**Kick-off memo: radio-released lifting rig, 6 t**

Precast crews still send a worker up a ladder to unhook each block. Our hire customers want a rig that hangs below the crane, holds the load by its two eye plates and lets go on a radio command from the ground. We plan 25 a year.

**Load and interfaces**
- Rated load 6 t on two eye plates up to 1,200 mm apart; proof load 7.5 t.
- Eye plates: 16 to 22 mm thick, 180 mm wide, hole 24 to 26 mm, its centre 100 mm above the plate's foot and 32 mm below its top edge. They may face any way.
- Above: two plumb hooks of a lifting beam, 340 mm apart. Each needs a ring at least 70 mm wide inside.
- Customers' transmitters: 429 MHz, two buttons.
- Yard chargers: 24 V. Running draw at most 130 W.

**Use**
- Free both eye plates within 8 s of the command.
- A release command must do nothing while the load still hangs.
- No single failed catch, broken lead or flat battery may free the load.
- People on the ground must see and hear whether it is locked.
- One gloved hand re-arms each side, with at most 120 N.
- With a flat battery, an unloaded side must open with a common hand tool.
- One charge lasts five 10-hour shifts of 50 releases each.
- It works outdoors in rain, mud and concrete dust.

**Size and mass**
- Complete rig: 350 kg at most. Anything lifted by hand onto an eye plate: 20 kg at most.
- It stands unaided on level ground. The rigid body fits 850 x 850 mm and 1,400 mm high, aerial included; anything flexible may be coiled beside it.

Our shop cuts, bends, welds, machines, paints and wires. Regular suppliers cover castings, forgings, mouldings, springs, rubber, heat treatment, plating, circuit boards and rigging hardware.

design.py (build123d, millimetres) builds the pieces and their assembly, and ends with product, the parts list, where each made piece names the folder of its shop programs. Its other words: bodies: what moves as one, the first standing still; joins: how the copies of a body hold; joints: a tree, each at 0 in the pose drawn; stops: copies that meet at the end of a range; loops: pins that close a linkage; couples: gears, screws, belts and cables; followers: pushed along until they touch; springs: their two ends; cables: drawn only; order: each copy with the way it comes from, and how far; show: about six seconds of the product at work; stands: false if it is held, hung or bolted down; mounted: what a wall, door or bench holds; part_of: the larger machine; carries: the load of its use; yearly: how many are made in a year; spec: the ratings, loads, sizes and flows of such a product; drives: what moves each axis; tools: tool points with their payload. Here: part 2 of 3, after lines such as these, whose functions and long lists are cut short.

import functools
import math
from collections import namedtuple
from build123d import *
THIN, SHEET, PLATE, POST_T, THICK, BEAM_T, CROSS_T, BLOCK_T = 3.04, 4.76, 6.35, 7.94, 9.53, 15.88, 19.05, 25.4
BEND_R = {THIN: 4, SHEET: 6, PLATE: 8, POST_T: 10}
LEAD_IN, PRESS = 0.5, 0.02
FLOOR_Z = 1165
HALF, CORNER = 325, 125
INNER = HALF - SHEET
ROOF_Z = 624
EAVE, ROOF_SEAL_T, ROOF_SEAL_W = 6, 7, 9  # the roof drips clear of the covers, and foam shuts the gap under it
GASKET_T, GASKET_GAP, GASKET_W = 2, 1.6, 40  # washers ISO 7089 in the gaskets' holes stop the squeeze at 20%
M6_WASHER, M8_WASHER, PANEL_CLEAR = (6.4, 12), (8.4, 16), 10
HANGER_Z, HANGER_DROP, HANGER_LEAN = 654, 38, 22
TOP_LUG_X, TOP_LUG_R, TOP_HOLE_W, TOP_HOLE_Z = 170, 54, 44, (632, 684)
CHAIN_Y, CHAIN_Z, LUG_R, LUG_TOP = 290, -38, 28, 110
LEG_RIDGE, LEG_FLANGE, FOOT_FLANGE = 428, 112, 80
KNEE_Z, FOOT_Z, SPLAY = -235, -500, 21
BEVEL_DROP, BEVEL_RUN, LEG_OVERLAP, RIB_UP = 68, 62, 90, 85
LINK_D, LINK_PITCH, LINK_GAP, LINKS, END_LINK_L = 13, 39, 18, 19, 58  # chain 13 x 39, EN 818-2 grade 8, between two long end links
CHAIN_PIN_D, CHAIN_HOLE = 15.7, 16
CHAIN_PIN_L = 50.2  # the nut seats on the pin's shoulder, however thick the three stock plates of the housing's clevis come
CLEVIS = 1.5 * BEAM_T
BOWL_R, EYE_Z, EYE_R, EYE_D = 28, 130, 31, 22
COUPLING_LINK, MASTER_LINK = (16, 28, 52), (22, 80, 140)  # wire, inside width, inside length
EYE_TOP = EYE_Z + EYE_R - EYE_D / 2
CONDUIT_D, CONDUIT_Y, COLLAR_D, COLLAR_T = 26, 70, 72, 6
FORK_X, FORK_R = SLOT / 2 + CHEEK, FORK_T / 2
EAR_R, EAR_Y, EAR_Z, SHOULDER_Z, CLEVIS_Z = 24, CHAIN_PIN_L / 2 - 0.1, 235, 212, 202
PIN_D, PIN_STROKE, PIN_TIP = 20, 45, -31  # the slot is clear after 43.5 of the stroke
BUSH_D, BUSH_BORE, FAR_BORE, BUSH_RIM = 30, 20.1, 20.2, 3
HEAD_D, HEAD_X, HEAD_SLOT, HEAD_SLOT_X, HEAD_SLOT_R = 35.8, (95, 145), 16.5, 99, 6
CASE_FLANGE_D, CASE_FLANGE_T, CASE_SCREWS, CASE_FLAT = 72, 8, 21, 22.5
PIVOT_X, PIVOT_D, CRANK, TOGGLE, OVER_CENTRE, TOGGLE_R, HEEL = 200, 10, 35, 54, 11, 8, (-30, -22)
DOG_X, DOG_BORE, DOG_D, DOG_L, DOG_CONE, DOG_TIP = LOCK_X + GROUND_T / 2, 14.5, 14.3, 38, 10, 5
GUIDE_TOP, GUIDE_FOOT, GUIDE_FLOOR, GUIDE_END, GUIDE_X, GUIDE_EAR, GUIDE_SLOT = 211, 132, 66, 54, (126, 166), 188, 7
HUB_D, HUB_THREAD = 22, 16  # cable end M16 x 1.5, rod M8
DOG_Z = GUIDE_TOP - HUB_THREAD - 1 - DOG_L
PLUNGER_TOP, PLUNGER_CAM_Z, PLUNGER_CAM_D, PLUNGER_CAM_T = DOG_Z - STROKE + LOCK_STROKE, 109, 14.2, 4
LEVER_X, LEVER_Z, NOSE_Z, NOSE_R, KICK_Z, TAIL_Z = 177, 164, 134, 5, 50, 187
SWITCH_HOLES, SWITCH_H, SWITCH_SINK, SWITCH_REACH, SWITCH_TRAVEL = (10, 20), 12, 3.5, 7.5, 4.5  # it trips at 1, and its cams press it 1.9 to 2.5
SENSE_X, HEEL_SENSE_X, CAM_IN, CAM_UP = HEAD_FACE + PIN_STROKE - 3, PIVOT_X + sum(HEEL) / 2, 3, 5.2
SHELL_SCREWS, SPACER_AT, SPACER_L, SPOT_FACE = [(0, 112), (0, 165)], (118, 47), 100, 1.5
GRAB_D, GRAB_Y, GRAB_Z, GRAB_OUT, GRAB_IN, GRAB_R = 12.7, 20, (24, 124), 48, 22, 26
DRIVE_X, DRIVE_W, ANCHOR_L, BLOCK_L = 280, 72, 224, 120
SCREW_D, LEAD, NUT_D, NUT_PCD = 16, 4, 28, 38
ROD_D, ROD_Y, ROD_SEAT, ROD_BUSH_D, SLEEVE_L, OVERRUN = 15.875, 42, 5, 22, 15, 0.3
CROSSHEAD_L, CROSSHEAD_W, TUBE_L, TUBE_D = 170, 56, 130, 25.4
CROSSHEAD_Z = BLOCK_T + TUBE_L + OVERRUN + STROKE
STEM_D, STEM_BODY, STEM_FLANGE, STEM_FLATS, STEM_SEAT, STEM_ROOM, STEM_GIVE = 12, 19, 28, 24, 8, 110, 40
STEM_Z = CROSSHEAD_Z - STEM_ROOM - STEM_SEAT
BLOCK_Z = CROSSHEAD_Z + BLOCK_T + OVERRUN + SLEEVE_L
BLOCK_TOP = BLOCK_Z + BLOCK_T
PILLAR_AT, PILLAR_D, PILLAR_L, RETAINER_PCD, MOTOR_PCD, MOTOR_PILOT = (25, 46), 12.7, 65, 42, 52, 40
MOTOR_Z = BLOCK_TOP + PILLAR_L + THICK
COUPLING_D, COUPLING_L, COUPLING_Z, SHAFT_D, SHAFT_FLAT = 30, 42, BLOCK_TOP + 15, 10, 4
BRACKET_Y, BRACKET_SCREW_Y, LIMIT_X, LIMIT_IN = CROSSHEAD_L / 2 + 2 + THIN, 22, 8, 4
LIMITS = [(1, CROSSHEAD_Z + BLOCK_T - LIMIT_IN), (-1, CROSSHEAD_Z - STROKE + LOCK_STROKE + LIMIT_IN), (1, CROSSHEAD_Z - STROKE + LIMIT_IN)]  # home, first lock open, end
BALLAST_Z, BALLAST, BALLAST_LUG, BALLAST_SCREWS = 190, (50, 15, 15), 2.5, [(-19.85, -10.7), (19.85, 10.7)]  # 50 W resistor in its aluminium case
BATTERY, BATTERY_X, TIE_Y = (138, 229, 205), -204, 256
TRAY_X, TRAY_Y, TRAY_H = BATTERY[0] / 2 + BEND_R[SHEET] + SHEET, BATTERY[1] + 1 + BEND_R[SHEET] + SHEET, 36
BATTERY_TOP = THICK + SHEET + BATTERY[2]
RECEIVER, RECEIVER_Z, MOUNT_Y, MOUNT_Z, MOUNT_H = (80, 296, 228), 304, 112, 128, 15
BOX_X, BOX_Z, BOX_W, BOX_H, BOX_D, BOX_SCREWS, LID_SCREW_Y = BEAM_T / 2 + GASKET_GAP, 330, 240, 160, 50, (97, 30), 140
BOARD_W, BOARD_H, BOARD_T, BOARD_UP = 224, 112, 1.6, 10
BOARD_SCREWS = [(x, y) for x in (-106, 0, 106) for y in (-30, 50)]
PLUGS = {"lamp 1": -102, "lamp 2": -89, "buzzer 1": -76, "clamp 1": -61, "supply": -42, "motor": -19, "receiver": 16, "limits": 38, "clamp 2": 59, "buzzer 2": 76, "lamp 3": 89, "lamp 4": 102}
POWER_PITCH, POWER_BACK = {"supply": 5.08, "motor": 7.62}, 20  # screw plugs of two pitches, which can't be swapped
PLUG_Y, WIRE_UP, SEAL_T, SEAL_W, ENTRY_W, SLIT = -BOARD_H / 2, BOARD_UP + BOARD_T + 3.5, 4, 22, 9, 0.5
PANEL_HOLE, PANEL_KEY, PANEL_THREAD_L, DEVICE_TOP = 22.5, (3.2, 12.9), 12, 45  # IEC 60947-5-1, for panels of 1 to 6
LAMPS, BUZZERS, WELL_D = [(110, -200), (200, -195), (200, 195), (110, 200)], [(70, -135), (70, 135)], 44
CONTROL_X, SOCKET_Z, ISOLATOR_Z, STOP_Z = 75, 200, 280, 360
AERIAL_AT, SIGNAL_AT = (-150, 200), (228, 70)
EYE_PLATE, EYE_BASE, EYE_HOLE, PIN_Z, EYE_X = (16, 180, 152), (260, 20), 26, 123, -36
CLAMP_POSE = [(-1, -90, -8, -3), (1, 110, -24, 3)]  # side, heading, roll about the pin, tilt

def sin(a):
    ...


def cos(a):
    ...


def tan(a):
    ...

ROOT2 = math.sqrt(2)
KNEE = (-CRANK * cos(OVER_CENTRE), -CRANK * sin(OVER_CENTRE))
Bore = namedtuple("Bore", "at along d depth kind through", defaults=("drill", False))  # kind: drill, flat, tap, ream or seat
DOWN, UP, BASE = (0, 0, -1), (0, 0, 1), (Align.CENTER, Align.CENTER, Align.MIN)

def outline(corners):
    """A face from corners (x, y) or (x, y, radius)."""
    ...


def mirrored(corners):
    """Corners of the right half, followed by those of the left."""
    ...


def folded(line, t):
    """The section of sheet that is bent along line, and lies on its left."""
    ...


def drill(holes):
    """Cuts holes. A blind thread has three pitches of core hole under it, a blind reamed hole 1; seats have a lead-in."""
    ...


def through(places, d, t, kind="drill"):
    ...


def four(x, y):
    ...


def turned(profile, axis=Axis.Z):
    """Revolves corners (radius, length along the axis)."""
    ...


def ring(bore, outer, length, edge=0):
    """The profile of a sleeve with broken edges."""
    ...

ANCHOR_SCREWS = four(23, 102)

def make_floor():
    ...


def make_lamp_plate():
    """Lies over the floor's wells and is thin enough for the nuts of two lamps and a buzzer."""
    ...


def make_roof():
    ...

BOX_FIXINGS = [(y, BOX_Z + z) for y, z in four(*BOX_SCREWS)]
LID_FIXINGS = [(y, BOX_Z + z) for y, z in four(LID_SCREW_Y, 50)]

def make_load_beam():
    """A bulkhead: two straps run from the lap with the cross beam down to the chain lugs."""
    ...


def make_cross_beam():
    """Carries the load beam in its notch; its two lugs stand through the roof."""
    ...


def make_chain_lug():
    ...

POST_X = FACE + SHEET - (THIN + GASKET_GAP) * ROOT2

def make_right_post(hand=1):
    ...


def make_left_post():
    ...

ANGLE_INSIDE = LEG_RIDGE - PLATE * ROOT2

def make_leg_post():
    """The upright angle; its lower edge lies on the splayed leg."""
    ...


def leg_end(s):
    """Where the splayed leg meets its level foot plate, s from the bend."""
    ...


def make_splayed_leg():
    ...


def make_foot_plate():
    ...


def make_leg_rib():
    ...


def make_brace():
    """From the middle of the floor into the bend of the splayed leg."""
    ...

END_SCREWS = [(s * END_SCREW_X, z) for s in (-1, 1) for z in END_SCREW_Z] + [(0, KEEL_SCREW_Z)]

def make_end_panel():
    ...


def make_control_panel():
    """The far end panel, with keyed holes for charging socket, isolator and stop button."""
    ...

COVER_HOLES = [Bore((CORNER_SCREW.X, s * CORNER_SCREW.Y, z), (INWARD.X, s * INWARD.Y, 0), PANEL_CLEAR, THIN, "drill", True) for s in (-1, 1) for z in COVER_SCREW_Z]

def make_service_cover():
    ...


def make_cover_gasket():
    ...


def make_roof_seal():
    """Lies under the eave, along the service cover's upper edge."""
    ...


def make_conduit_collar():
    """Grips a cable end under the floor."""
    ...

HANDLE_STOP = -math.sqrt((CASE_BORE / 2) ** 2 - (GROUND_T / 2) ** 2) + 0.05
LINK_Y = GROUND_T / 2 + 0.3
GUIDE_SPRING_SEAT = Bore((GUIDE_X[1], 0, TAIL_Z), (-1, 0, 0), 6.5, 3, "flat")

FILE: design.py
def rod_profile(d, length):
    return [(d / 2 - LEAD_IN, 0), (d / 2, LEAD_IN), (d / 2, length - LEAD_IN), (d / 2 - LEAD_IN, length)]


def end_threads(length, depth):
    return [Bore((0, 0, 0), UP, 8, depth, "tap"), Bore((0, 0, length), DOWN, 8, depth, "tap")]


SPACER_D, SPACER_THREADS = 15.875, end_threads(SPACER_L, 14)


def make_cover_spacer():
    with BuildPart() as part:
        turned([(0, 0), *rod_profile(SPACER_D, SPACER_L), (0, SPACER_L)])
        drill(SPACER_THREADS)
    return part.part


GRAB_SPAN, GRAB_LEG = GRAB_Z[1] - GRAB_Z[0], GRAB_OUT + GRAB_IN - 1


def make_grab_handle():
    with BuildPart() as part:
        with BuildLine() as path:
            FilletPolyline((0, 0), (GRAB_LEG, 0), (GRAB_LEG, GRAB_SPAN), (0, GRAB_SPAN), radius=GRAB_R)
        with BuildSketch(Plane.YZ):
            Circle(GRAB_D / 2)
        sweep(path=path.line)
    return part.part


CHAIN_PIN = [(11, -7), (12, -6), (12, 0), (CHAIN_PIN_D / 2, 0), (CHAIN_PIN_D / 2, CHAIN_PIN_L - LEAD_IN), (CHAIN_PIN_D / 2 - LEAD_IN, CHAIN_PIN_L), (6.4, CHAIN_PIN_L),
             (6.4, CHAIN_PIN_L + 2.2), (6, CHAIN_PIN_L + 2.2), (6, CHAIN_PIN_L + 18.8), (4.8, CHAIN_PIN_L + 20)]
CHAIN_PIN_RELIEF, CHAIN_PIN_FLATS = (9.6, CHAIN_PIN_L + 2.2, 3), 19


def make_chain_pin():
    with BuildPart() as part:
        turned([(0, CHAIN_PIN[0][1]), *CHAIN_PIN, (0, CHAIN_PIN[-1][1])])
        with BuildSketch(Plane.XY.offset(CHAIN_PIN_RELIEF[1])):
            Circle(6.5)
            Circle(CHAIN_PIN_RELIEF[0] / 2, mode=Mode.SUBTRACT)
        extrude(amount=CHAIN_PIN_RELIEF[2], mode=Mode.SUBTRACT)
        with Locations((0, CHAIN_PIN_FLATS / 2 + 5, -5), (0, -CHAIN_PIN_FLATS / 2 - 5, -5)):
            Box(30, 10, 10, mode=Mode.SUBTRACT)
    return part.part


Spring = namedtuple("Spring", "wire outer coils free fitted")
# The pin spring gives 173 N shut, 122 N where it leaves the eye plate and 108 N open. The clamp's own weight and the wiper drag with 50 N, on a dry eye plate with 105; 100 kg on the pin hold 200 N.
PIN_SPRING = Spring(2.6, 34.5, 10, 165, HEAD_X[0] - FORK_X - BUSH_RIM)
LOCK_SPRING = Spring(1.6, 13.8, 11.5, 58, PLUNGER_CAM_Z - PLUNGER_CAM_T - GUIDE_FLOOR)  # shot-peened; 61 to 102 N lift a plate of 1.6 N against 50 N of friction on the pin's head
LEVER_SPRING = Spring(0.6, 6, 7, 18, LEVER_X - GUIDE_X[1] + GUIDE_SPRING_SEAT.depth)


def make_pin_spring(spring=PIN_SPRING):
    with BuildPart() as part:
        turned(ring(spring.outer - 2 * spring.wire, spring.outer, spring.fitted))
    return part.part


def make_lock_spring():
    return make_pin_spring(LOCK_SPRING)


def make_lever_spring():
    return make_pin_spring(LEVER_SPRING)


# ================================================================ release drive
# 4 N m on the Tr16x4 screw give 2.6 kN, and a release takes 0.25 kN a cable. The dogs kick the levers at 20 to 35 of the stroke and clear the lock plates at 46;
# the end switch stops the motor at 48. The rods' threads in the stems set each cable's lost motion.
# Load interlock: to pass dead centre a toggle must push its pin 1 further in. Each cable is pushed through a spring of 345 to 680 N, which gives way
# from 250 to 700 kg on the leg, as the friction is: the dog stands at the lever, and both locks stay on. It is also all that a jammed cable can get.
RODS = [(0, ROD_Y), (0, -ROD_Y)]
CABLE_ENDS = [(0, -CONDUIT_Y), (0, CONDUIT_Y)]
ROD_SINK, ROD_POCKET = 8.6, 15.9
BRACKET_THREADS = [Bore((-DRIVE_W / 2, s * BRACKET_SCREW_Y, BLOCK_T / 2), (1, 0, 0), 6, 11, "tap") for s in (-1, 1)]
ANCHOR_TOP = (through(ANCHOR_SCREWS + RODS, 9, BLOCK_T) + through([(0, 0)], 20, BLOCK_T) + through(CABLE_ENDS, 16, BLOCK_T, "tap")
              + [Bore((0, 0, BLOCK_T), DOWN, 26 + 2 * PRESS, 9, "seat")] + [Bore((x, y, BLOCK_T), DOWN, ROD_POCKET, ROD_SEAT, "seat") for x, y in RODS])
ANCHOR_UNDER = [Bore((x, y, 0), UP, 14, ROD_SINK, "flat") for x, y in RODS]


def slab(width, length, holes=()):
    with BuildPart() as part:
        with BuildSketch():
            RectangleRounded(width, length, 5)
        extrude(amount=BLOCK_T)
        drill(holes)
    return part.part


def make_cable_anchor():
    return slab(DRIVE_W, ANCHOR_L, ANCHOR_TOP + ANCHOR_UNDER + BRACKET_THREADS)


RETAINER_SCREWS = four(RETAINER_PCD / 2 / ROOT2, RETAINER_PCD / 2 / ROOT2)
BLOCK_ABOVE = (through(RODS, 9, BLOCK_T) + through([(0, 0)], 23, BLOCK_T) + through(four(*PILLAR_AT), 6, BLOCK_T, "tap") + [Bore((x, y, BLOCK_T), DOWN, 4, 9, "tap") for x, y in RETAINER_SCREWS]
               + [Bore((0, 0, BLOCK_T), DOWN, 28, 16, "seat")] + [Bore((x, y, BLOCK_T), DOWN, 14, ROD_SINK, "flat") for x, y in RODS])
BLOCK_UNDER = [Bore((x, y, 0), UP, ROD_POCKET, ROD_SEAT, "seat") for x, y in RODS]


def make_bearing_block():
    return slab(DRIVE_W, BLOCK_L, BLOCK_ABOVE + BLOCK_UNDER + BRACKET_THREADS)


NUT_SCREWS = four(NUT_PCD / 2 / ROOT2, NUT_PCD / 2 / ROOT2)
CROSSHEAD_HOLES = (through([(0, 0)], NUT_D + 0.1, BLOCK_T, "seat") + through(RODS, ROD_BUSH_D, BLOCK_T, "seat") + through(NUT_SCREWS, 5, BLOCK_T, "tap") + through(CABLE_ENDS, STEM_D, BLOCK_T, "seat"))


def make_crosshead():
    """Its bevelled ends are the cams of the limit switches."""
    end = CROSSHEAD_L / 2
    with BuildPart() as part:
        with BuildSketch(Plane.YZ):
            add(outline(mirrored([(end - CAM_IN, 0), (end, CAM_UP), (end, BLOCK_T - CAM_UP), (end - CAM_IN, BLOCK_T)])))
        extrude(amount=CROSSHEAD_W / 2, both=True)
        drill(CROSSHEAD_HOLES)
    return part.part


STEM_SHOULDER, STEM_NUT_Z = STEM_SEAT + STEM_ROOM - STEM_GIVE, STEM_SEAT + STEM_ROOM + BLOCK_T
STEM = [(STEM_FLANGE / 2 - LEAD_IN, 0), (STEM_FLANGE / 2, LEAD_IN), (STEM_FLANGE / 2, STEM_SEAT), (STEM_BODY / 2, STEM_SEAT), (STEM_BODY / 2, STEM_SHOULDER - 1), (STEM_BODY / 2 - 1, STEM_SHOULDER),
        (STEM_D / 2 - 0.05, STEM_SHOULDER), (STEM_D / 2 - 0.05, STEM_NUT_Z - LEAD_IN), (STEM_D / 2 - 0.05 - LEAD_IN, STEM_NUT_Z), (4, STEM_NUT_Z), (4, STEM_NUT_Z + 13), (3, STEM_NUT_Z + 14)]
STEM_RELIEF, STEM_THREAD = (6.4, STEM_NUT_Z, 2), Bore((0, 0, 0), UP, 8, 20, "tap")
OVERLOAD_SPRING = Spring(3.6, 28, 14, 151, STEM_ROOM)


def make_spring_stem():
    """Screws onto a cable's rod and hangs in the crosshead, which pushes it through the overload spring."""
    with BuildPart() as part:
        turned([(0, 0), *STEM, (0, STEM[-1][1])])
        with BuildSketch(Plane.XY.offset(STEM_RELIEF[1])):
            Circle(4.5)
            Circle(STEM_RELIEF[0] / 2, mode=Mode.SUBTRACT)
        extrude(amount=STEM_RELIEF[2], mode=Mode.SUBTRACT)
        with Locations((0, STEM_FLATS / 2 + 5), (0, -STEM_FLATS / 2 - 5)):
            Box(STEM_FLANGE, 10, STEM_SEAT, align=BASE, mode=Mode.SUBTRACT)
        drill([STEM_THREAD])
    return part.part


def make_overload_spring():
    return make_pin_spring(OVERLOAD_SPRING)


ROD_L = BLOCK_Z - BLOCK_T + 2 * ROD_SEAT
ROD_THREADS = end_threads(ROD_L, 16)


def make_guide_rod():
    with BuildPart() as part:
        turned([(0, 0), *rod_profile(ROD_D, ROD_L), (0, ROD_L)])
        drill(ROD_THREADS)
    return part.part


GUIDE_BUSH = ring(16, ROD_BUSH_D + 2 * PRESS, BLOCK_T, LEAD_IN)
ROD_GRIP = ROD_D - 0.075
STOP_SLEEVE = ring(ROD_GRIP, 24, SLEEVE_L, LEAD_IN)
PILLAR_BORE = 6.6
PILLAR = ring(PILLAR_BORE, PILLAR_D, PILLAR_L, LEAD_IN)
TUBE_BORE, TUBE_FOOT = 16.5, 12  # only its foot grips the rod
STOP_TUBE = (ring(ROD_GRIP, TUBE_D, TUBE_L, LEAD_IN)[:5] + [(TUBE_BORE / 2 + LEAD_IN, TUBE_L), (TUBE_BORE / 2, TUBE_L - LEAD_IN), (TUBE_BORE / 2, TUBE_FOOT),
                                                          (ROD_GRIP / 2, TUBE_FOOT - (TUBE_BORE - ROD_GRIP) / 2 / tan(59)), (ROD_GRIP / 2, LEAD_IN)])


def make_guide_bush():
    with BuildPart() as part:
        turned(GUIDE_BUSH)
    return part.part


def make_stop_sleeve():
    with BuildPart() as part:
        turned(STOP_SLEEVE)
    return part.part


def make_pillar():
    with BuildPart() as part:
        turned(PILLAR)
    return part.part


def make_stop_tube():
    with BuildPart() as part:
        turned(STOP_TUBE)
    return part.part


def make_bearing_retainer():
    with BuildPart() as part:
        with BuildSketch():
            Circle(28)
            Circle(12.25, mode=Mode.SUBTRACT)
            with Locations(*RETAINER_SCREWS):
                Circle(2.25, mode=Mode.SUBTRACT)
        extrude(amount=SHEET)
    return part.part


MOTOR_SCREWS = [(MOTOR_PCD / 2 * cos(a), MOTOR_PCD / 2 * sin(a)) for a in range(45, 360, 90)]
MOTOR_PLATE_SEAT = through([(0, 0)], MOTOR_PILOT + 0.05, THICK, "seat")
MOTOR_PLATE_HOLES = through(MOTOR_SCREWS, 5.5, THICK) + through(four(*PILLAR_AT), 6.6, THICK)


def make_motor_plate():
    with BuildPart() as part:
        with BuildSketch():
            RectangleRounded(DRIVE_W, BLOCK_L, 8)
        extrude(amount=THICK)
        drill(MOTOR_PLATE_SEAT + MOTOR_PLATE_HOLES)
    return part.part


BRACKET_X = -DRIVE_W / 2 - THIN
BRACKET_LINE = [(LIMIT_X + 12, BRACKET_Y), (BRACKET_X, BRACKET_Y), (BRACKET_X, -BRACKET_Y), (LIMIT_X + 12, -BRACKET_Y)]
BRACKET_SCREWS = [(s * BRACKET_SCREW_Y, z + BLOCK_T / 2) for z in (0, BLOCK_Z) for s in (-1, 1)]
BRACKET_THREADED = ([Bore((LIMIT_X - x, s * BRACKET_Y, z), (0, -s, 0), 3, THIN, "tap", True) for s, z in LIMITS for x in SWITCH_HOLES]
                    + [Bore((BRACKET_X, -y, BALLAST_Z + z), (1, 0, 0), 3, THIN, "tap", True) for y, z in BALLAST_SCREWS])


def make_switch_bracket():
    """Slots let the three switches be set together; its back cools the motor's resistor."""
    with BuildPart() as part:
        with BuildSketch(Plane.XY.offset(BLOCK_T + 4)):
            add(folded(BRACKET_LINE, THIN))
        extrude(amount=BLOCK_Z - BLOCK_T - 6)
        with BuildSketch(Plane.YZ.offset(BRACKET_X)):
            add(outline(mirrored([(40, 2, 5), (40, BLOCK_TOP - 2, 5)])))
            with Locations(*BRACKET_SCREWS):
                SlotOverall(10, 6.6, rotation=90, mode=Mode.SUBTRACT)
        extrude(amount=THIN)
        drill(BRACKET_THREADED + [Bore((LIMIT_X, s * BRACKET_Y, z), (0, -s, 0), 5, THIN, "drill", True) for s, z in LIMITS])
    return part.part


# ================================================================ supply and control
TRAY_EDGE, TRAY_RELIEF = BEND_R[SHEET] + SHEET, 8


def make_battery_tray():
    with BuildPart() as part:
        for plane, half, other in ((Plane.XZ, TRAY_X, TRAY_Y), (Plane.YZ, TRAY_Y, TRAY_X)):
            with BuildSketch(plane):
                add(folded([(-half, TRAY_H), (-half, 0), (half, 0), (half, TRAY_H)], SHEET))
            extrude(amount=other - TRAY_EDGE - TRAY_RELIEF, both=True)
    return part.part


FUSE_SCREWS = [(0, -30), (0, 30)]
BATTERY_BAR_HOLES = through(FUSE_SCREWS, 4, PLATE, "tap")


def make_battery_bar():
    with BuildPart() as part:
        with BuildSketch():
            RectangleRounded(32, 2 * TIE_Y + 24, 8)
            with Locations((0, TIE_Y), (0, -TIE_Y)):
                Circle(4.5, mode=Mode.SUBTRACT)
        extrude(amount=PLATE)
        drill(BATTERY_BAR_HOLES)
    return part.part


BOX_LINE = [(-BOX_H / 2, BOX_D), (-BOX_H / 2, 0), (BOX_H / 2, 0), (BOX_H / 2, BOX_D)]
LID_Y, LID_D, LID_PAD_T, END_PAD_T = BOX_W / 2 + 2, BOX_D + 4, 6, 3
LID_LINE = mirrored([(-LID_SCREW_Y - 10, 0), (-LID_Y, 0), (-LID_Y, LID_D)])
BOX_STANDOFFS = [Bore((-y, 0, -x), (0, 1, 0), 4.2, THIN, "drill", True) for x, y in BOARD_SCREWS]
ENTRY_UP = 20


def make_control_box():
    """A channel along z; the leads come in through the slot of its +x flange, which is the lower one."""
    with BuildPart() as part:
        extrude(folded(BOX_LINE, THIN), BOX_W / 2, both=True)
        with BuildSketch(Plane.YZ.offset(BOX_H / 2)):
            with Locations((ENTRY_UP, 0)):
                SlotOverall(BOARD_W - 8, ENTRY_W, rotation=90)
        extrude(amount=-THIN, mode=Mode.SUBTRACT)
        drill(BOX_STANDOFFS + [Bore((x, 0, z), (0, 1, 0), 6.6, THIN, "drill", True) for z, x in four(*BOX_SCREWS)])
    return part.part


def make_control_lid():
    with BuildPart() as part:
        extrude(folded(LID_LINE, THIN), BOX_H / 2, both=True)
        drill([Bore((y, 0, z - BOX_Z), (0, 1, 0), 6.6, THIN, "drill", True) for y, z in LID_FIXINGS])
    return part.part


def make_box_gasket():
    """Lies on the load beam beside its window, under one end of the control box and one flange of the lid."""
    with BuildPart() as part:
        with BuildSketch():
            with Locations(((BOX_SCREWS[0] + LID_SCREW_Y) / 2, 0)):
                RectangleRounded(LID_SCREW_Y - BOX_SCREWS[0] + 30, BOX_H + 4, 4)
            with Locations(*[(y, z - BOX_Z) for y, z in BOX_FIXINGS + LID_FIXINGS if y > 0]):
                Circle(M6_WASHER[1] / 2, mode=Mode.SUBTRACT)
        extrude(amount=GASKET_T)
    return part.part


def make_lid_pad():
    with BuildPart() as part:
        Box(BOX_W + 2, BOX_H, LID_PAD_T, align=BASE)
    return part.part


def make_end_pad():
    with BuildPart() as part:
        Box(BOX_H, LID_D - LID_PAD_T, END_PAD_T, align=(Align.CENTER, Align.MIN, Align.MIN))
    return part.part


LEAD_D = {name: {"motor": 6, "receiver": 5, "limits": 5}.get(name, 4) for name in PLUGS}
ENTRIES = [(PLUGS["supply"] + s * 3.5, 4) for s in (-1, 1)] + [(y, LEAD_D[name]) for name, y in PLUGS.items() if name != "supply"]


def make_cable_seal():
    """Its slits take the leads with their plugs on."""
    with BuildPart() as part:
        with BuildSketch():
            RectangleRounded(BOX_W - 8, SEAL_W, 4)
            for y, d in ENTRIES:
                with Locations((y, 0)):
                    Circle(d / 2, mode=Mode.SUBTRACT)
                    Rectangle(SLIT, SEAL_W, align=(Align.CENTER, Align.MIN), mode=Mode.SUBTRACT)
        extrude(amount=SEAL_T)
    return part.part


def make_control_board():
    with BuildPart() as part:
        with BuildSketch():
            Rectangle(BOARD_W, BOARD_H)
            with Locations(*BOARD_SCREWS):
                Circle(1.6, mode=Mode.SUBTRACT)
            with Locations(*[(PLUGS[name] + s * pitch / 2, PLUG_Y + POWER_BACK) for name, pitch in POWER_PITCH.items() for s in (-1, 1)]):
                Circle(0.7, mode=Mode.SUBTRACT)
        extrude(amount=BOARD_T)
    return part.part


# ================================================================ bought parts
HEADS = {("ISO4762", 3): (5.5, 3, 2.5), ("ISO4762", 4): (7, 4, 3), ("ISO4762", 5): (8.5, 5, 4), ("ISO4762", 6): (10, 6, 5), ("ISO4762", 8): (13, 8, 6),
         ("ISO7380", 6): (10.5, 3.3, 4), ("ISO7380", 8): (14, 4.4, 5), ("ISO7045", 3): (5.6, 2.4, 1.6), ("ISO4026", 6): (6, 0, 3), ("ROD", 8): (8, 0, 0)}


def make_screw(standard, d, length):
    head, high, key = HEADS[standard, d]
    tip = min(0.12 * d, 0.6)
    crown = [] if not high else [(head / 2, 0), (head / 2, 0.9 * high), (0.45 * head, high)] if standard == "ISO4762" else [(head / 2, 0), (head / 2, 0.15 * high), (0.38 * head, 0.8 * high, high), (0.22 * head, high)]
    with BuildPart() as part:
        turned([(0, -length), (d / 2 - tip, -length), (d / 2, tip - length), (d / 2, 0), *crown, (0, high)])
        if key:
            with BuildSketch(Plane.XY.offset(high)):
                RegularPolygon(key / 2, 6, major_radius=False)
            extrude(amount=-(0.55 * high or 0.6 * d), mode=Mode.SUBTRACT)
    return part.part


def make_nut(d, flats, high, collar=0):
    with BuildPart() as part:
        with BuildSketch():
            RegularPolygon(flats / 2, 6, major_radius=False)
        extrude(amount=high)
        if collar:
            turned([(0, high), (0.47 * flats, high), (0.4 * flats, high + collar), (0, high + collar)])
        Cylinder(d / 2, 4 * (high + collar), mode=Mode.SUBTRACT)
    return part.part


SHAFT_NUT_H = 7.6


def make_shaft_nut():
    with BuildPart() as part:
        turned([(6, 0), (9, 0), (10.5, 1), (10.5, 5), (9, 5), (9, SHAFT_NUT_H), (6, SHAFT_NUT_H)])
        with PolarLocations(10.5, 4):
            Box(3, 3, 3 * SHAFT_NUT_H, mode=Mode.SUBTRACT)
    return part.part


def make_round(profile):
    with BuildPart() as part:
        turned(profile)
    return part.part


def make_dowel(d, length):
    return make_round([(0, 0), (0.4 * d, 0), (d / 2, 0.1 * d), (d / 2, length - 0.1 * d), (0.4 * d, length), (0, length)])


def make_e_clip(groove, t):
    with BuildPart() as part:
        with BuildSketch():
            Circle(groove)
            Circle(groove / 2, mode=Mode.SUBTRACT)
            Rectangle(2 * groove, 0.88 * groove, align=(Align.MIN, Align.CENTER), mode=Mode.SUBTRACT)
        extrude(amount=t)
    return part.part


def make_grease_nipple():
    with BuildPart() as part:
        with BuildSketch():
            RegularPolygon(3.5, 6, major_radius=False)
        extrude(amount=3)
        turned([(0, -6), (2.5, -6), (3, -5.5), (3, 0), (0, 0)])
        drill([Bore((0, 0, 3), DOWN, 4, 0.5)])
    return part.part


def make_o_ring():
    with BuildPart() as part:
        Torus(PIN_D / 2 + 1, 1)
    return part.part


def make_link(wire, inside_width, inside_length):
    """An oval link in the plane XZ, about its middle."""
    with BuildPart() as part:
        with BuildSketch(Plane.XZ, mode=Mode.PRIVATE) as centre:
            SlotOverall(inside_length + wire, inside_width + wire, rotation=90)
        path = centre.sketch.face().outer_wire()
        with BuildSketch(Plane(path @ 0, z_dir=path % 0)):
            Circle(wire / 2)
        sweep(path=path)
    return part.part


HOOK_BOWL = [(20, 12, 11), (0, 18, 17), (-22, 25, 22), (-45, 32, 26), (-68, 37, 29), (-90, 40, 30), (-112, 41, 30), (-135, 42, 30), (-158, 41, 30), (-180, 40, 30)]  # angle, depth, width
HOOK_SHANK = [(-45, 22, 15, 38, 29), (-35, 46, 30, 35, 28), (-19, 69, 33, 32, 26), (-6, 88, 22, 27, 21), (-2, 100, 10, 19, 16)]  # x, z, lean, depth, width
LATCH = ((1, 78), (28, 19.5))


def make_hook():
    """An eye sling hook for 13 mm chain, about the centre of its bowl."""
    sections = [((BOWL_R + deep / 2) * cos(a), (BOWL_R + deep / 2) * sin(a), a, deep, wide) for a, deep, wide in HOOK_BOWL]
    sections += [(x, z, -180 - lean, deep, wide) for x, z, lean, deep, wide in HOOK_SHANK]
    with BuildPart() as part:
        loft([Plane((x, 0, z), x_dir=(cos(a), 0, sin(a)), z_dir=(sin(a), 0, -cos(a))) * outline([(u, v, 0.42 * wide) for u, v in four(deep / 2, wide / 2)]) for x, z, a, deep, wide in sections])
        with Locations((0, 0, EYE_Z)):
            Torus(EYE_R, EYE_D / 2, rotation=(90, 0, 0))
    return part.part


def make_latch(hook):
    with BuildPart() as part:
        with BuildSketch(Plane.XZ):
            SlotCenterPoint([(a + b) / 2 for a, b in zip(*LATCH)], LATCH[0], 7)
        extrude(amount=7, both=True)
        add(hook, mode=Mode.SUBTRACT)
    return max(part.solids(), key=lambda s: s.volume)


def make_eye_plate():
    t, wide, high = EYE_PLATE
    with BuildPart() as part:
        Box(EYE_BASE[0], EYE_BASE[0], EYE_BASE[1], align=BASE)
        with BuildSketch(Plane.YZ):
            add(outline(mirrored([(wide / 2, 0), (wide / 2, high, 10)])))
            with Locations((0, PIN_Z - (EYE_HOLE - PIN_D) / 2 + 0.5)):
                Circle(EYE_HOLE / 2, mode=Mode.SUBTRACT)
        extrude(amount=t / 2, both=True)
        with BuildSketch(Plane.XY.offset(EYE_BASE[1])):
            with Locations(*four(75, 75)):
                RegularPolygon(15, 6, major_radius=False)
        extrude(amount=13)
    return part.part


HUB_OUT, FERRULE_L = 45, 40


def make_cable_end():
    with BuildPart() as part:
        turned([(4.05, -HUB_THREAD), (8, -HUB_THREAD), (8, 0), (HUB_D / 2, 0), (HUB_D / 2, HUB_OUT), (4.05, HUB_OUT)])
        with BuildSketch(Plane.XY.offset(20)):
            RegularPolygon(11.5, 6, major_radius=False)
            Circle(6, mode=Mode.SUBTRACT)
        extrude(amount=9)
    return part.part


def make_conduit_clip():
    """A P-clip about its bolt; the panel lies at z = 0."""
    r = CONDUIT_D / 2 + 0.6
    with BuildPart() as part:
        with BuildSketch(Plane.YZ):
            with Locations((-HANGER_DROP, r + 3)):
                Circle(r + 3)
            add(outline([(-HANGER_DROP + 4, 0), (10, 0), (10, 3), (-HANGER_DROP + 4, 3)]))
            with Locations((-HANGER_DROP, r + 3)):
                Circle(r, mode=Mode.SUBTRACT)
        extrude(amount=8, both=True)
        Cylinder(4.2, 8, mode=Mode.SUBTRACT)
    return part.part


def make_switch():
    """A sealed plunger switch; its plunger leaves the mounting face toward -z."""
    with BuildPart() as part:
        with Locations((-10, 0)):
            Box(29, 12, SWITCH_H, align=BASE)
        drill(through([(-x, 0) for x in SWITCH_HOLES], 3.2, SWITCH_H) + [Bore((-x, 0, SWITCH_H), DOWN, 6, SWITCH_SINK, "flat") for x in SWITCH_HOLES] + [Bore((0, 0, 0), UP, 4.1, 10, "flat")])
    return part.part


def make_ballast():
    with BuildPart() as part:
        Box(*BALLAST, align=BASE)
        with Locations(*BALLAST_SCREWS):
            Box(10, 8, BALLAST_LUG, align=BASE)
        with Locations((0, 0, BALLAST[2] / 2)):
            Cylinder(2, BALLAST[0] + 20, rotation=(0, 90, 0))
        drill(through(BALLAST_SCREWS, 3.2, BALLAST_LUG))
    return part.part


COUPLING_HOLES = [Bore((COUPLING_D / 2, 0, z), (-1, 0, 0), 6, (COUPLING_D - SHAFT_D) / 2 + 1, "tap", True) for z in (7, COUPLING_L - 7)]


def make_coupling():
    with BuildPart() as part:
        turned(ring(SHAFT_D, COUPLING_D, COUPLING_L, LEAD_IN))
        with BuildSketch(Plane.XY.offset(COUPLING_L / 2)):
            with PolarLocations(COUPLING_D / 2, 4, 45):
                Rectangle(2, 5)
        extrude(amount=6, both=True, mode=Mode.SUBTRACT)
        drill(COUPLING_HOLES)
    return part.part


SCREW_TOP, JOURNAL_Z = COUPLING_Z + COUPLING_L / 2 - 1, BLOCK_TOP - 16
FOOT_JOURNAL = 10.004  # 10 k5, for the bearing 6000


def flatted(profile, low, high):
    with BuildPart() as part:
        turned(profile)
        with Locations((SHAFT_FLAT, 0, low)):
            Box(5, 12, high - low, align=(Align.MIN, Align.CENTER, Align.MIN), mode=Mode.SUBTRACT)
    return part.part


def make_lead_screw():
    return flatted([(0, BLOCK_T - 8), (FOOT_JOURNAL / 2, BLOCK_T - 8), (FOOT_JOURNAL / 2, BLOCK_T), (7, BLOCK_T), (7, BLOCK_T + 3), (SCREW_D / 2, BLOCK_T + 3), (SCREW_D / 2, JOURNAL_Z), (6, JOURNAL_Z),
                    (6, BLOCK_TOP + 10), (SHAFT_D / 2 - 0.01, BLOCK_TOP + 10), (SHAFT_D / 2 - 0.01, SCREW_TOP), (0, SCREW_TOP)], COUPLING_Z, SCREW_TOP)


def make_lead_nut():
    with BuildPart() as part:
        turned([(SCREW_D / 2 + 0.05, -29), (NUT_D / 2, -29), (NUT_D / 2, 0), (25.5, 0), (25.5, 6), (SCREW_D / 2 + 0.05, 6)])
        drill(through(NUT_SCREWS, 5.5, 6))
    return part.part


MOTOR_L, SHAFT_L = 185, MOTOR_Z - SCREW_TOP - 2


def make_gearmotor():
    with BuildPart() as part:
        turned([(SHAFT_D / 2 + 0.05, -3), (MOTOR_PILOT / 2, -3), (MOTOR_PILOT / 2, 0), (31, 0, 1), (31, 58), (32, 58), (32, MOTOR_L, 4), (0, MOTOR_L), (0, 30), (SHAFT_D / 2 + 0.05, 30)])
        drill([Bore((x, y, 0), UP, 5, 13, "tap") for x, y in MOTOR_SCREWS])
    return part.part


def make_motor_shaft():
    return flatted([(0, -SHAFT_L), (SHAFT_D / 2 - 0.01, -SHAFT_L), (SHAFT_D / 2 - 0.01, 29.9), (0, 29.9)], -SHAFT_L, -8)


POSTS, POST_HIGH = [(48, -88), (48, 88)], 14


def make_battery():
    with BuildPart() as part:
        with BuildSketch():
            RectangleRounded(*BATTERY[:2], 6)
        extrude(amount=BATTERY[2])
        with Locations(*[(x, y, BATTERY[2]) for x, y in POSTS]):
            Cylinder(8, POST_HIGH, align=BASE)
    return part.part


def make_fuse_holder():
    with BuildPart() as part:
        Box(26, 72, 5.6, align=BASE)
        Box(26, 46, 24, align=BASE)
        drill(through(FUSE_SCREWS, 4.5, 5.6))
    return part.part


def make_receiver():
    """About the middle of its back."""
    with BuildPart() as part:
        with BuildSketch():
            RectangleRounded(*RECEIVER[1:], 10)
        extrude(amount=RECEIVER[0])
        with Locations((MOUNT_Y, 0), (-MOUNT_Y, 0)):
            Box(24, 2 * MOUNT_Z + 24, 3, align=BASE)
        drill(through(four(MOUNT_Y, MOUNT_Z), 6.6, 3))
    return part.part


def make_panel_device(head, keyed=False):
    """A device for a 22 mm panel hole; head: its profile outside the panel, from the axis outward."""
    with BuildPart() as part:
        turned([*head, (head[-1][0], 0), (11, 0), (11, PANEL_THREAD_L), (9.5, PANEL_THREAD_L), (9.5, DEVICE_TOP), (0, DEVICE_TOP)])
        if keyed:
            Box(PANEL_KEY[1] - 0.3, PANEL_KEY[0] - 0.3, 2, align=(Align.MIN, Align.CENTER, Align.MIN))
    return part.part


def make_gland():
    with BuildPart() as part:
        turned([(2, -8), (6, -8), (6, 5.5), (8.35, 5.5), (8.35, 16), (6, 22), (2, 22)])
        with BuildSketch():
            RegularPolygon(7.5, 6, major_radius=False)
            Circle(4, mode=Mode.SUBTRACT)
        extrude(amount=3.5)
    return part.part


def make_plug(wide, long=12, high=7):
    with BuildPart() as part:
        Box(wide, long, high, align=(Align.CENTER, Align.MIN, Align.MIN))
    return part.part


# ================================================================ places
def facing(at, way, across=None):
    """The place whose z points that way."""
    return Plane(at, x_dir=across, z_dir=way).location


def spot(place, *point):
    return (place * Pos(*point)).position


def way(place, *direction):
    return spot(place, *direction) - place.position


HOUSING = Pos(0, 0, FLOOR_Z)
DRIVE = HOUSING * Pos(DRIVE_X, 0, THICK)
ENDS = [HOUSING * Rot(0, 0, a) for a in (0, 180)]
LEGS = [HOUSING * Rot(0, 0, a) for a in (-45, 45, 135, 225)]
SPLAYED = Pos(ANGLE_INSIDE, 0, KNEE_Z) * Rot(0, -SPLAY, 0)
BOX = HOUSING * facing((BOX_X, 0, BOX_Z), (0, -1, 0), DOWN)
PANEL = HOUSING * facing((BOX_X, 0, BOX_Z), (1, 0, 0), (0, 1, 0))

BOARD = PANEL * Pos(0, 0, BOARD_UP)
RADIO = HOUSING * facing((-BEAM_T / 2 - MOUNT_H, 0, RECEIVER_Z), (-1, 0, 0), (0, -1, 0))
BOWL_Z = TOP_HOLE_Z[1] + math.sqrt(BOWL_R**2 - (CROSS_T / 2) ** 2) - 0.15
HOOKS = [HOUSING * Pos(s * TOP_LUG_X, 0, BOWL_Z) * Rot(0, 0, 90 * s) for s in (-1, 1)]
CLIPS = [end * facing((0, -HALF, HANGER_Z), (0, -1, 0), (1, 0, 0)) * Rot(0, 0, s * HANGER_LEAN) for s, end in zip((-1, 1), ENDS)]  # both lean the same way
CELLS = [HOUSING * Pos(BATTERY_X, s * (BATTERY[1] + 1) / 2, THICK + SHEET) for s in (-1, 1)]
FUSE = HOUSING * Pos(BATTERY_X, 0, BATTERY_TOP + PLATE)
END_LINK = END_LINK_L + LINK_D / 2 - CHAIN_PIN_D / 2


def chain_line(side, clamp):
    """The two pins of a chain, and the middles of the wire where its end links take the rest."""
    top, low = spot(HOUSING, 0, side * CHAIN_Y, CHAIN_Z), spot(clamp, 0, 0, EAR_Z)
    axes, run = (Vector(1, 0, 0), way(clamp, 0, 1, 0)), low - top
    first, last = [(run - a * run.dot(a)).normalized() for a in axes]
    return top, top + first * END_LINK, low - last * END_LINK, low, axes


def hang(side, heading, roll, tilt):
    """The eye plate's and the clamp's place, as far out as draws the chain taut."""
    near, far = CHAIN_Y, 900
    for _ in range(30):
        plate = Pos(EYE_X, side * (near + far) / 2, 0) * Rot(0, 0, heading)
        clamp = plate * Pos(0, 0, PIN_Z) * Rot(0, tilt, 0) * Rot(roll, 0, 0)
        _, a, b, _, _ = chain_line(side, clamp)
        near, far = ((near + far) / 2, far) if (b - a).length < LINKS * LINK_PITCH - LINK_D - 0.5 else (near, (near + far) / 2)
    return plate, clamp


def end_links(side, clamp):
    top, a, b, low, axes = chain_line(side, clamp)
    return [facing(pin + (wire - pin).normalized() * (END_LINK_L - CHAIN_PIN_D) / 2, wire - pin, axis.cross(wire - pin)) for pin, wire, axis in zip((top, low), (a, b), axes)]


def chain(side, clamp):
    """The places of a chain's links from the top down; the clamp's twist is spread along it."""
    _, a, b, _, axes = chain_line(side, clamp)
    run, step = (b - a).normalized(), ((b - a).length + LINK_D) / LINKS
    first, last = [axis - run * axis.dot(run) for axis in axes]
    twist = (first.get_signed_angle(last, run) + 90) % 180 - 90
    return [facing(a + run * ((k + 0.5) * step - LINK_D / 2), run, first) * Rot(0, 0, 90 * k + twist * k / (LINKS - 1)) for k in range(LINKS)]


EYE_PLATES, CLAMPS = zip(*[hang(*pose) for pose in CLAMP_POSE])
SIDES = [pose[0] for pose in CLAMP_POSE]
CLEVISES = [HOUSING * facing((s * CLEVIS, s * CHAIN_Y, CHAIN_Z), (-s, 0, 0)) for s in SIDES] + [c * facing((0, EAR_Y, EAR_Z), (0, -1, 0), (1, 0, 0)) for c in CLAMPS]
CLAMP_SWITCHES = [facing((SENSE_X, -CASE_FLAT, 0), (0, -1, 0), (1, 0, 0)), facing((HEEL_SENSE_X, 0, -CASE_FLAT), DOWN, (-1, 0, 0)),
                  facing((DOG_X, -BLOCK_T / 2, PLUNGER_CAM_Z), (0, -1, 0), (1, 0, 0))]  # pin open, handle shut, lock plate up
SWITCHES = [DRIVE * facing((LIMIT_X, s * BRACKET_Y, z), (0, s, 0), (1, 0, 0)) for s, z in LIMITS] + [c * at for c in CLAMPS for at in CLAMP_SWITCHES]
HOME_CAM = CROSSHEAD_L / 2 - (CAM_UP - LIMIT_IN) * tan(30) + 2 / cos(30) - 2  # the plunger's round tip stands on the ramp
PRESSED = [SWITCH_REACH + HOME_CAM - BRACKET_Y, 0, 0] + [0, SWITCH_REACH - HANDLE_STOP - CASE_FLAT, SWITCH_REACH + (PLUNGER_CAM_D - BLOCK_T) / 2] * 2
WELLS = [HOUSING * Pos(*at, THICK) for at in LAMPS + BUZZERS]
ISOLATOR, STOP, SOCKET = CONTROLS = [HOUSING * facing((CONTROL_X, HALF, z), (0, -1, 0), UP) for z in (ISOLATOR_Z, STOP_Z, SOCKET_Z)]
RESISTOR = DRIVE * facing((BRACKET_X, 0, BALLAST_Z), (-1, 0, 0), (0, -1, 0))
ALONG_X, KNEE_PIN_AT = Rot(0, 90, 0), facing((PIVOT_X + KNEE[0], LINK_Y + THIN, KNEE[1]), (0, -1, 0), UP)
PIVOT_AT = facing((PIVOT_X, -CASE_FLAT, 0), (0, 1, 0), UP)
HUBS = [DRIVE * Pos(x, y, 0) * Rot(180, 0, 0) for x, y in CABLE_ENDS] + [c * Pos(DOG_X, 0, GUIDE_TOP) for c in CLAMPS]
STEMS = [DRIVE * Pos(x, y, STEM_Z) for x, y in CABLE_ENDS]
DRIVE_ROD, DOG_ROD = (6, STEM_Z + 14), (DOG_Z + DOG_L - 10, GUIDE_TOP + HUB_OUT - 3)  # the rods go on inside the conduit


def flat(x, y, z):
    """A plate that stands in the clamp's plane XZ, with its +y side at y."""
    return facing((x, y, z), (0, -1, 0), (1, 0, 0))


def each(part, *places):
    """Copies of a part in both clamps, those of the first clamp first."""
    return [clamp * place * part for clamp in CLAMPS for place in places or [Pos()]]


def heads(holes, out=0):
    """Places for screws that go into these holes, their heads that far outside."""
    return [facing(Vector(h.at) - Vector(h.along) * out, -Vector(h.along)) for h in holes]


# ================================================================ conduits
# The push-pull cables bend to a radius of 150 at the least
CONDUIT_WAYS = [  # in the housing's frame: from the floor up to the clip, from there down to the ferrule, and the ferrule with its heading
    ([(300, -95, -145), (355, -225, -295), (310, -400, -345), (185, -500, -320), (20, -515, -190), (-265, -385, 230), (-300, -335, 405), (-195, -345, 600)],
     [(100, -375, 520), (135, -465, 305), (120, -560, 40), (25, -705, -355)], ((-13, -762, -593), (-0.1, -0.16, -1))),
    ([(310, 110, -170), (355, 245, -255), (345, 400, -230), (320, 495, -90), (300, 500, 85), (230, 440, 390)],
     [(-165, 370, 625), (-285, 425, 515), (-525, 540, -180), (-545, 550, -355)], ((-420, 590, -650), (0.8, 0.25, -0.45)))]
FERRULES = [HOUSING * facing(*ways[2]) for ways in CONDUIT_WAYS]

if __name__ == "__main__":
    hook, link, end_link = make_hook(), make_link(LINK_D, LINK_GAP, LINK_PITCH), make_link(LINK_D, LINK_GAP, END_LINK_L)
    latch, coupling_link, master_link = make_latch(hook), make_link(*COUPLING_LINK), make_link(*MASTER_LINK)
    eye_plate, chain_lug, right_post, left_post = make_eye_plate(), make_chain_lug(), make_right_post(), make_left_post()
    leg_post, splayed_leg, foot_plate, leg_rib, brace = make_leg_post(), make_splayed_leg(), make_foot_plate(), make_leg_rib(), make_brace()
    end_panel, service_cover, gasket, clip = make_end_panel(), make_service_cover(), make_cover_gasket(), make_conduit_clip()
    chain_pin, cable_end, switch = make_chain_pin(), make_cable_end(), make_switch()
    guide_rod, guide_bush, stop_sleeve, pillar, battery = make_guide_rod(), make_guide_bush(), make_stop_sleeve(), make_pillar(), make_battery()
    panel_screw, hanger_bolt, bracket_screw = make_screw("ISO7380", 8, 16), make_screw("ISO7380", 8, 20), make_screw("ISO7380", 6, 12)
    box_screw, box_gasket, box_washer, cover_washer = make_screw("ISO7380", 6, 16), make_box_gasket(), *[make_round(ring(*size, GASKET_GAP)) for size in (M6_WASHER, M8_WASHER)]
    anchor_screw, rod_screw, flange_screw = make_screw("ISO4762", 8, 35), make_screw("ISO4762", 8, 25), make_screw("ISO4762", 5, 20)
    small_screw, pillar_screw, switch_screw = make_screw("ISO4762", 4, 10), make_screw("ISO4762", 6, 90), make_screw("ISO4762", 3, 12)
    board_screw, set_screw, tie_rod = make_screw("ISO7045", 3, 6), make_screw("ISO4026", 6, 8), make_screw("ROD", 8, 240)
    lock_nut, mount_nut, pin_nut, rod_nut, panel_nut = make_nut(8, 13, 6.8, 2.4), make_nut(6, 10, 5.2, 1.8), make_nut(12, 18, 10.8, 3.6), make_nut(8, 13, 6.8), make_nut(22, 30, 5)
    thin_nut, pin_washer, standoff = make_nut(12, 18, 6), make_round(ring(13, 24, 2.5)), make_round(ring(3, 4.2, BOARD_UP))
    thrust_inner, thrust_outer = make_round(ring(12, 17.1, 8)), make_round(ring(17.3, 28, 8))
    plunger = make_round([(0, -SWITCH_REACH), (2, -SWITCH_REACH, 1.99), (2, 5), (0, 5)])
    mount = make_round([(0, -12), (3, -12), (3, 0), (10, 0), (10, MOUNT_H), (3, MOUNT_H), (3, MOUNT_H + 13), (0, MOUNT_H + 13)])
    lamp, buzzer = make_panel_device([(0, -32), (16, -32, 7), (17, -10), (20, -10)]), make_panel_device([(0, -14), (15, -14, 3)])
    drive_rod, ferrule = make_dowel(8, DRIVE_ROD[1] - DRIVE_ROD[0]), make_round(ring(CONDUIT_D + 0.4, 31, FERRULE_L, 1))
    signal_plug, clamp_plug, gland, end_pad, lamp_plate = make_plug(7.5), make_plug(10), make_gland(), make_end_pad(), make_lamp_plate()
    stem, overload_spring, stop_tube, collar, roof_seal = make_spring_stem(), make_overload_spring(), make_stop_tube(), make_conduit_collar(), make_roof_seal()
    plug_at = lambda name: BOARD * Pos(PLUGS[name], PLUG_Y, BOARD_T)
    assembly = Compound(children=[
        *[at * eye_plate for at in EYE_PLATES],  # Eye plate
        *[at * hook for at in HOOKS],  # Hook
        *[at * latch for at in HOOKS],  # Hook latch
        *[at * Pos(0, 0, EYE_TOP + COUPLING_LINK[2] / 2) * Rot(0, 0, 90) * coupling_link for at in HOOKS],  # Coupling link
        *[at * Pos(0, 0, EYE_TOP + COUPLING_LINK[2] + MASTER_LINK[2] / 2) * master_link for at in HOOKS],  # Master link
        HOUSING * make_floor(),  # Floor-1
        *[HOUSING * at * lamp_plate for at in (facing((0, 0, THICK + THIN), DOWN, (1, 0, 0)), Pos(0, 0, THICK))],  # Lamp plate
        HOUSING * Pos(0, 0, ROOF_Z) * make_roof(),  # Roof-1
        HOUSING * facing((-BEAM_T / 2, 0, 0), (1, 0, 0), (0, 1, 0)) * make_load_beam(),  # Load beam-1
        HOUSING * flat(0, CROSS_T / 2, 0) * make_cross_beam(),  # Cross beam-1
        *[HOUSING * facing((x, s * CHAIN_Y, CHAIN_Z), (1, 0, 0), (0, 1, 0)) * chain_lug for s in SIDES for x in (-CLEVIS, BEAM_T / 2)],  # Chain lug
        *[end * Pos(POST_X, INNER, THICK) * right_post for end in ENDS],  # Right post
        *[end * Pos(-POST_X, INNER, THICK) * left_post for end in ENDS],  # Left post
        *[at * Pos(LEG_RIDGE, 0, 0) * leg_post for at in LEGS],  # Leg post
        *[at * SPLAYED * splayed_leg for at in LEGS],  # Splayed leg
        *[at * Pos(ANGLE_INSIDE + (KNEE_Z - FOOT_Z - PLATE) * tan(SPLAY), 0, FOOT_Z) * foot_plate for at in LEGS],  # Foot plate
        *[at * SPLAYED * Pos(-PLATE * ROOT2 - 0.05, 0, leg_end(0) + RIB_UP) * leg_rib for at in LEGS],  # Leg rib
        *[at * flat(0, THICK / 2, 0) * brace for at in LEGS],  # Brace
        ENDS[0] * flat(0, -INNER, 0) * end_panel,  # End panel-1
        ENDS[1] * flat(0, -INNER, 0) * make_control_panel(),  # Control panel-1
        *[end * service_cover for end in ENDS],  # Service cover
        *[end * Pos(0, 0, ROOF_Z - ROOF_SEAL_T) * roof_seal for end in ENDS],  # Roof seal
        *[end * facing(Vector(h.at[:2]) + Vector(h.along) * (THIN + GASKET_GAP), -Vector(h.along), Vector(h.along).cross(Vector(UP))) * gasket for end in ENDS for h in COVER_HOLES[::3]],  # Cover gasket
        *[end * at * cover_washer for end in ENDS for at in heads(COVER_HOLES, -THIN - GASKET_GAP)],  # Cover washer
        *[end * at * panel_screw for end in ENDS for at in heads(COVER_HOLES)],  # Cover screw
        *[end * flat(x, -HALF, z) * panel_screw for end in ENDS for x, z in END_SCREWS],  # End screw
        *[at * clip for at in CLIPS],  # Conduit clip
        *[at * Pos(0, 0, 3) * hanger_bolt for at in CLIPS],  # Hanger bolt
        *[at * Pos(0, 0, -SHEET) * Rot(180, 0, 0) * lock_nut for at in CLIPS],  # Hanger nut
        *[at * link for s, c in zip(SIDES, CLAMPS) for at in chain(s, c)],  # Chain link
        *[at * end_link for s, c in zip(SIDES, CLAMPS) for at in end_links(s, c)],  # End link
        *[at * chain_pin for at in CLEVISES],  # Chain pin
        *[at * Pos(0, 0, CHAIN_PIN_L) * pin_washer for at in CLEVISES],  # Chain pin washer
        *[at * Pos(0, 0, CHAIN_PIN_L + 2.5) * pin_nut for at in CLEVISES],  # Chain pin nut
        DRIVE * make_cable_anchor(),  # Cable anchor-1
        *[DRIVE * Pos(x, y, BLOCK_T) * anchor_screw for x, y in ANCHOR_SCREWS],  # Anchor screw
        *[DRIVE * Pos(x, y, BLOCK_T - ROD_SEAT) * guide_rod for x, y in RODS],  # Guide rod
        *[DRIVE * at * rod_screw for at in [facing((x, y, ROD_SINK), DOWN) for x, y in RODS] + [Pos(x, y, BLOCK_TOP - ROD_SINK) for x, y in RODS]],  # Rod screw
        *[DRIVE * Pos(x, y, BLOCK_T) * stop_tube for x, y in RODS],  # Stop tube
        *[DRIVE * Pos(x, y, BLOCK_Z - SLEEVE_L) * stop_sleeve for x, y in RODS],  # Stop sleeve
        DRIVE * Pos(0, 0, CROSSHEAD_Z) * make_crosshead(),  # Crosshead-1
        *[DRIVE * Pos(x, y, CROSSHEAD_Z) * guide_bush for x, y in RODS],  # Guide bush
        *[at * stem for at in STEMS],  # Spring stem
        *[at * Pos(0, 0, STEM_SEAT) * overload_spring for at in STEMS],  # Overload spring
        *[at * Pos(0, 0, STEM_NUT_Z) * cover_washer for at in STEMS],  # Stem washer
        *[at * Pos(0, 0, STEM_NUT_Z + GASKET_GAP) * lock_nut for at in STEMS],  # Stem nut
        DRIVE * Pos(0, 0, CROSSHEAD_Z + BLOCK_T) * make_lead_nut(),  # Lead nut-1
        *[DRIVE * Pos(x, y, CROSSHEAD_Z + BLOCK_T + 6) * flange_screw for x, y in NUT_SCREWS],  # Nut screw
        DRIVE * make_lead_screw(),  # Lead screw-1
        DRIVE * Pos(0, 0, BLOCK_T - 8) * make_round(ring(10, 15.1, 8)),  # Foot bearing inner-1
        DRIVE * Pos(0, 0, BLOCK_T - 8) * make_round(ring(15.3, 26, 8)),  # Foot bearing outer-1
        DRIVE * Pos(0, 0, BLOCK_Z) * make_bearing_block(),  # Bearing block-1
        *[DRIVE * Pos(0, 0, JOURNAL_Z + z) * thrust_inner for z in (0, 8)],  # Thrust bearing inner
        *[DRIVE * Pos(0, 0, JOURNAL_Z + z) * thrust_outer for z in (0, 8)],  # Thrust bearing outer
        DRIVE * Pos(0, 0, BLOCK_TOP) * make_round(ring(12.1, 17, 2)),  # Screw shim-1
        DRIVE * Pos(0, 0, BLOCK_TOP + 2) * make_shaft_nut(),  # Screw nut-1
        DRIVE * Pos(0, 0, BLOCK_TOP) * make_bearing_retainer(),  # Bearing retainer-1
        *[DRIVE * Pos(x, y, BLOCK_TOP + SHEET) * small_screw for x, y in RETAINER_SCREWS],  # Retainer screw
        DRIVE * Pos(0, 0, COUPLING_Z) * make_coupling(),  # Coupling-1
        *[DRIVE * facing((SHAFT_FLAT + 8, 0, COUPLING_Z + h.at[2]), (1, 0, 0)) * set_screw for h in COUPLING_HOLES],  # Coupling screw
        *[DRIVE * Pos(x, y, BLOCK_TOP) * pillar for x, y in four(*PILLAR_AT)],  # Pillar
        DRIVE * Pos(0, 0, MOTOR_Z - THICK) * make_motor_plate(),  # Motor plate-1
        *[DRIVE * Pos(x, y, MOTOR_Z) * pillar_screw for x, y in four(*PILLAR_AT)],  # Pillar screw
        DRIVE * Pos(0, 0, MOTOR_Z) * make_gearmotor(),  # Gearmotor-1
        DRIVE * Pos(0, 0, MOTOR_Z) * make_motor_shaft(),  # Motor shaft-1
        *[DRIVE * facing((x, y, MOTOR_Z - THICK), DOWN) * flange_screw for x, y in MOTOR_SCREWS],  # Motor screw
        DRIVE * make_switch_bracket(),  # Switch bracket-1
        *[DRIVE * facing((BRACKET_X, y, z), (-1, 0, 0)) * bracket_screw for y, z in BRACKET_SCREWS],  # Bracket screw
        RESISTOR * make_ballast(),  # Motor resistor-1
        *[RESISTOR * Pos(x, y, BALLAST_LUG) * board_screw for x, y in BALLAST_SCREWS],  # Resistor screw
        *[at * switch for at in SWITCHES],  # Switch
        *[at * Pos(0, 0, z) * plunger for at, z in zip(SWITCHES, PRESSED)],  # Switch plunger
        *[at * Pos(-x, 0, SWITCH_H - SWITCH_SINK) * switch_screw for at in SWITCHES for x in SWITCH_HOLES],  # Switch screw
        *[at * cable_end for at in HUBS[:2]],  # Drive cable end
        *[HOUSING * Pos(DRIVE_X + x, y, -COLLAR_T) * collar for x, y in CABLE_ENDS],  # Conduit collar
        *[DRIVE * Pos(x, y, DRIVE_ROD[0]) * drive_rod for x, y in CABLE_ENDS],  # Drive rod
        *[at * Rot(180, 0, 0) * rod_nut for at in STEMS],  # Rod nut
        *[at * cable_end for at in HUBS[2:]],  # Clamp cable end
        *[at * Pos(0, 0, -FERRULE_L / 2) * ferrule for at in FERRULES],  # Ferrule
        HOUSING * Pos(BATTERY_X, 0, THICK) * make_battery_tray(),  # Battery tray-1
        *[at * battery for at in CELLS],  # Battery
        *[HOUSING * Pos(BATTERY_X, s * TIE_Y, 240) * tie_rod for s in SIDES],  # Tie rod
        HOUSING * Pos(BATTERY_X, 0, BATTERY_TOP) * make_battery_bar(),  # Battery bar-1
        *[FUSE * Pos(0, s * TIE_Y, 0) * lock_nut for s in SIDES],  # Tie nut
        FUSE * make_fuse_holder(),  # Fuse holder-1
        *[FUSE * Pos(x, y, 5.6) * small_screw for x, y in FUSE_SCREWS],  # Fuse screw
        RADIO * make_receiver(),  # Receiver-1
        *[RADIO * Pos(x, y, -MOUNT_H) * mount for x, y in four(MOUNT_Y, MOUNT_Z)],  # Receiver mount
        *[RADIO * Pos(x, y, 3) * mount_nut for x, y in four(MOUNT_Y, MOUNT_Z)],  # Mount nut
        HOUSING * Pos(*AERIAL_AT, ROOF_Z + PLATE) * make_round([(0, -18), (6, -18), (6, 0), (13, 0), (11, 18), (5, 26), (4, 130, 3.5), (0, 130)]),  # Aerial-1
        HOUSING * facing((*AERIAL_AT, ROOF_Z), DOWN) * thin_nut,  # Aerial nut-1
        *[PANEL * Pos(0, 0, -GASKET_GAP) * Rot(0, 0, a) * box_gasket for a in (0, 180)],  # Box gasket
        *[PANEL * Pos(y, z - BOX_Z, -GASKET_GAP) * box_washer for y, z in BOX_FIXINGS + LID_FIXINGS],  # Box washer
        BOX * make_control_box(),  # Control box-1
        *[PANEL * Pos(y, z - BOX_Z, THIN) * box_screw for y, z in BOX_FIXINGS],  # Box screw
        *[PANEL * Pos(x, y, 0) * standoff for x, y in BOARD_SCREWS],  # Standoff
        BOARD * make_control_board(),  # Control board-1
        *[BOARD * Pos(x, y, BOARD_T) * board_screw for x, y in BOARD_SCREWS],  # Board screw
        *[plug_at(name) * signal_plug for name in PLUGS if name.startswith(("lamp", "buzzer"))],  # Signal plug
        *[plug_at(f"clamp {k}") * clamp_plug for k in (1, 2)],  # Clamp plug
        plug_at("supply") * make_plug(12, 22, 15),  # Power plug-1
        plug_at("motor") * make_plug(15, 22, 15),  # Motor plug-1
        plug_at("receiver") * make_plug(15),  # Receiver plug-1
        plug_at("limits") * make_plug(17.5),  # Limit plug-1
        HOUSING * facing((BOX_X + ENTRY_UP, 0, BOX_Z - BOX_H / 2), DOWN, (0, 1, 0)) * make_cable_seal(),  # Cable seal-1
        HOUSING * facing((BOX_X, 0, BOX_Z), DOWN, (0, 1, 0)) * make_control_lid(),  # Control lid-1
        PANEL * Pos(0, 0, LID_D - LID_PAD_T) * make_lid_pad(),  # Lid pad-1
        *[HOUSING * facing((BOX_X, s * LID_Y, BOX_Z), (0, -s, 0), (0, 0, -s)) * end_pad for s in SIDES],  # End pad
        *[PANEL * Pos(y, z - BOX_Z, THIN) * box_screw for y, z in LID_FIXINGS],  # Lid screw
        *[at * lamp for at in WELLS[:4]],  # Lamp
        *[at * buzzer for at in WELLS[4:]],  # Buzzer
        ISOLATOR * make_panel_device([(0, -26), (9, -26, 3), (9, -8), (18, -8, 2)], keyed=True),  # Isolator-1
        STOP * make_panel_device([(0, -30), (18, -30, 7), (18, -19), (10, -19), (10, -4), (26, -4), (28, -24), (31, -24, 1)], keyed=True),  # Stop button-1
        SOCKET * make_panel_device([(0, -16), (13, -16, 2), (13, -4), (16, -4)], keyed=True),  # Charging socket-1
        *[at * Pos(0, 0, t) * panel_nut for places, t in ((WELLS, THIN), (CONTROLS, SHEET)) for at in places],  # Panel nut
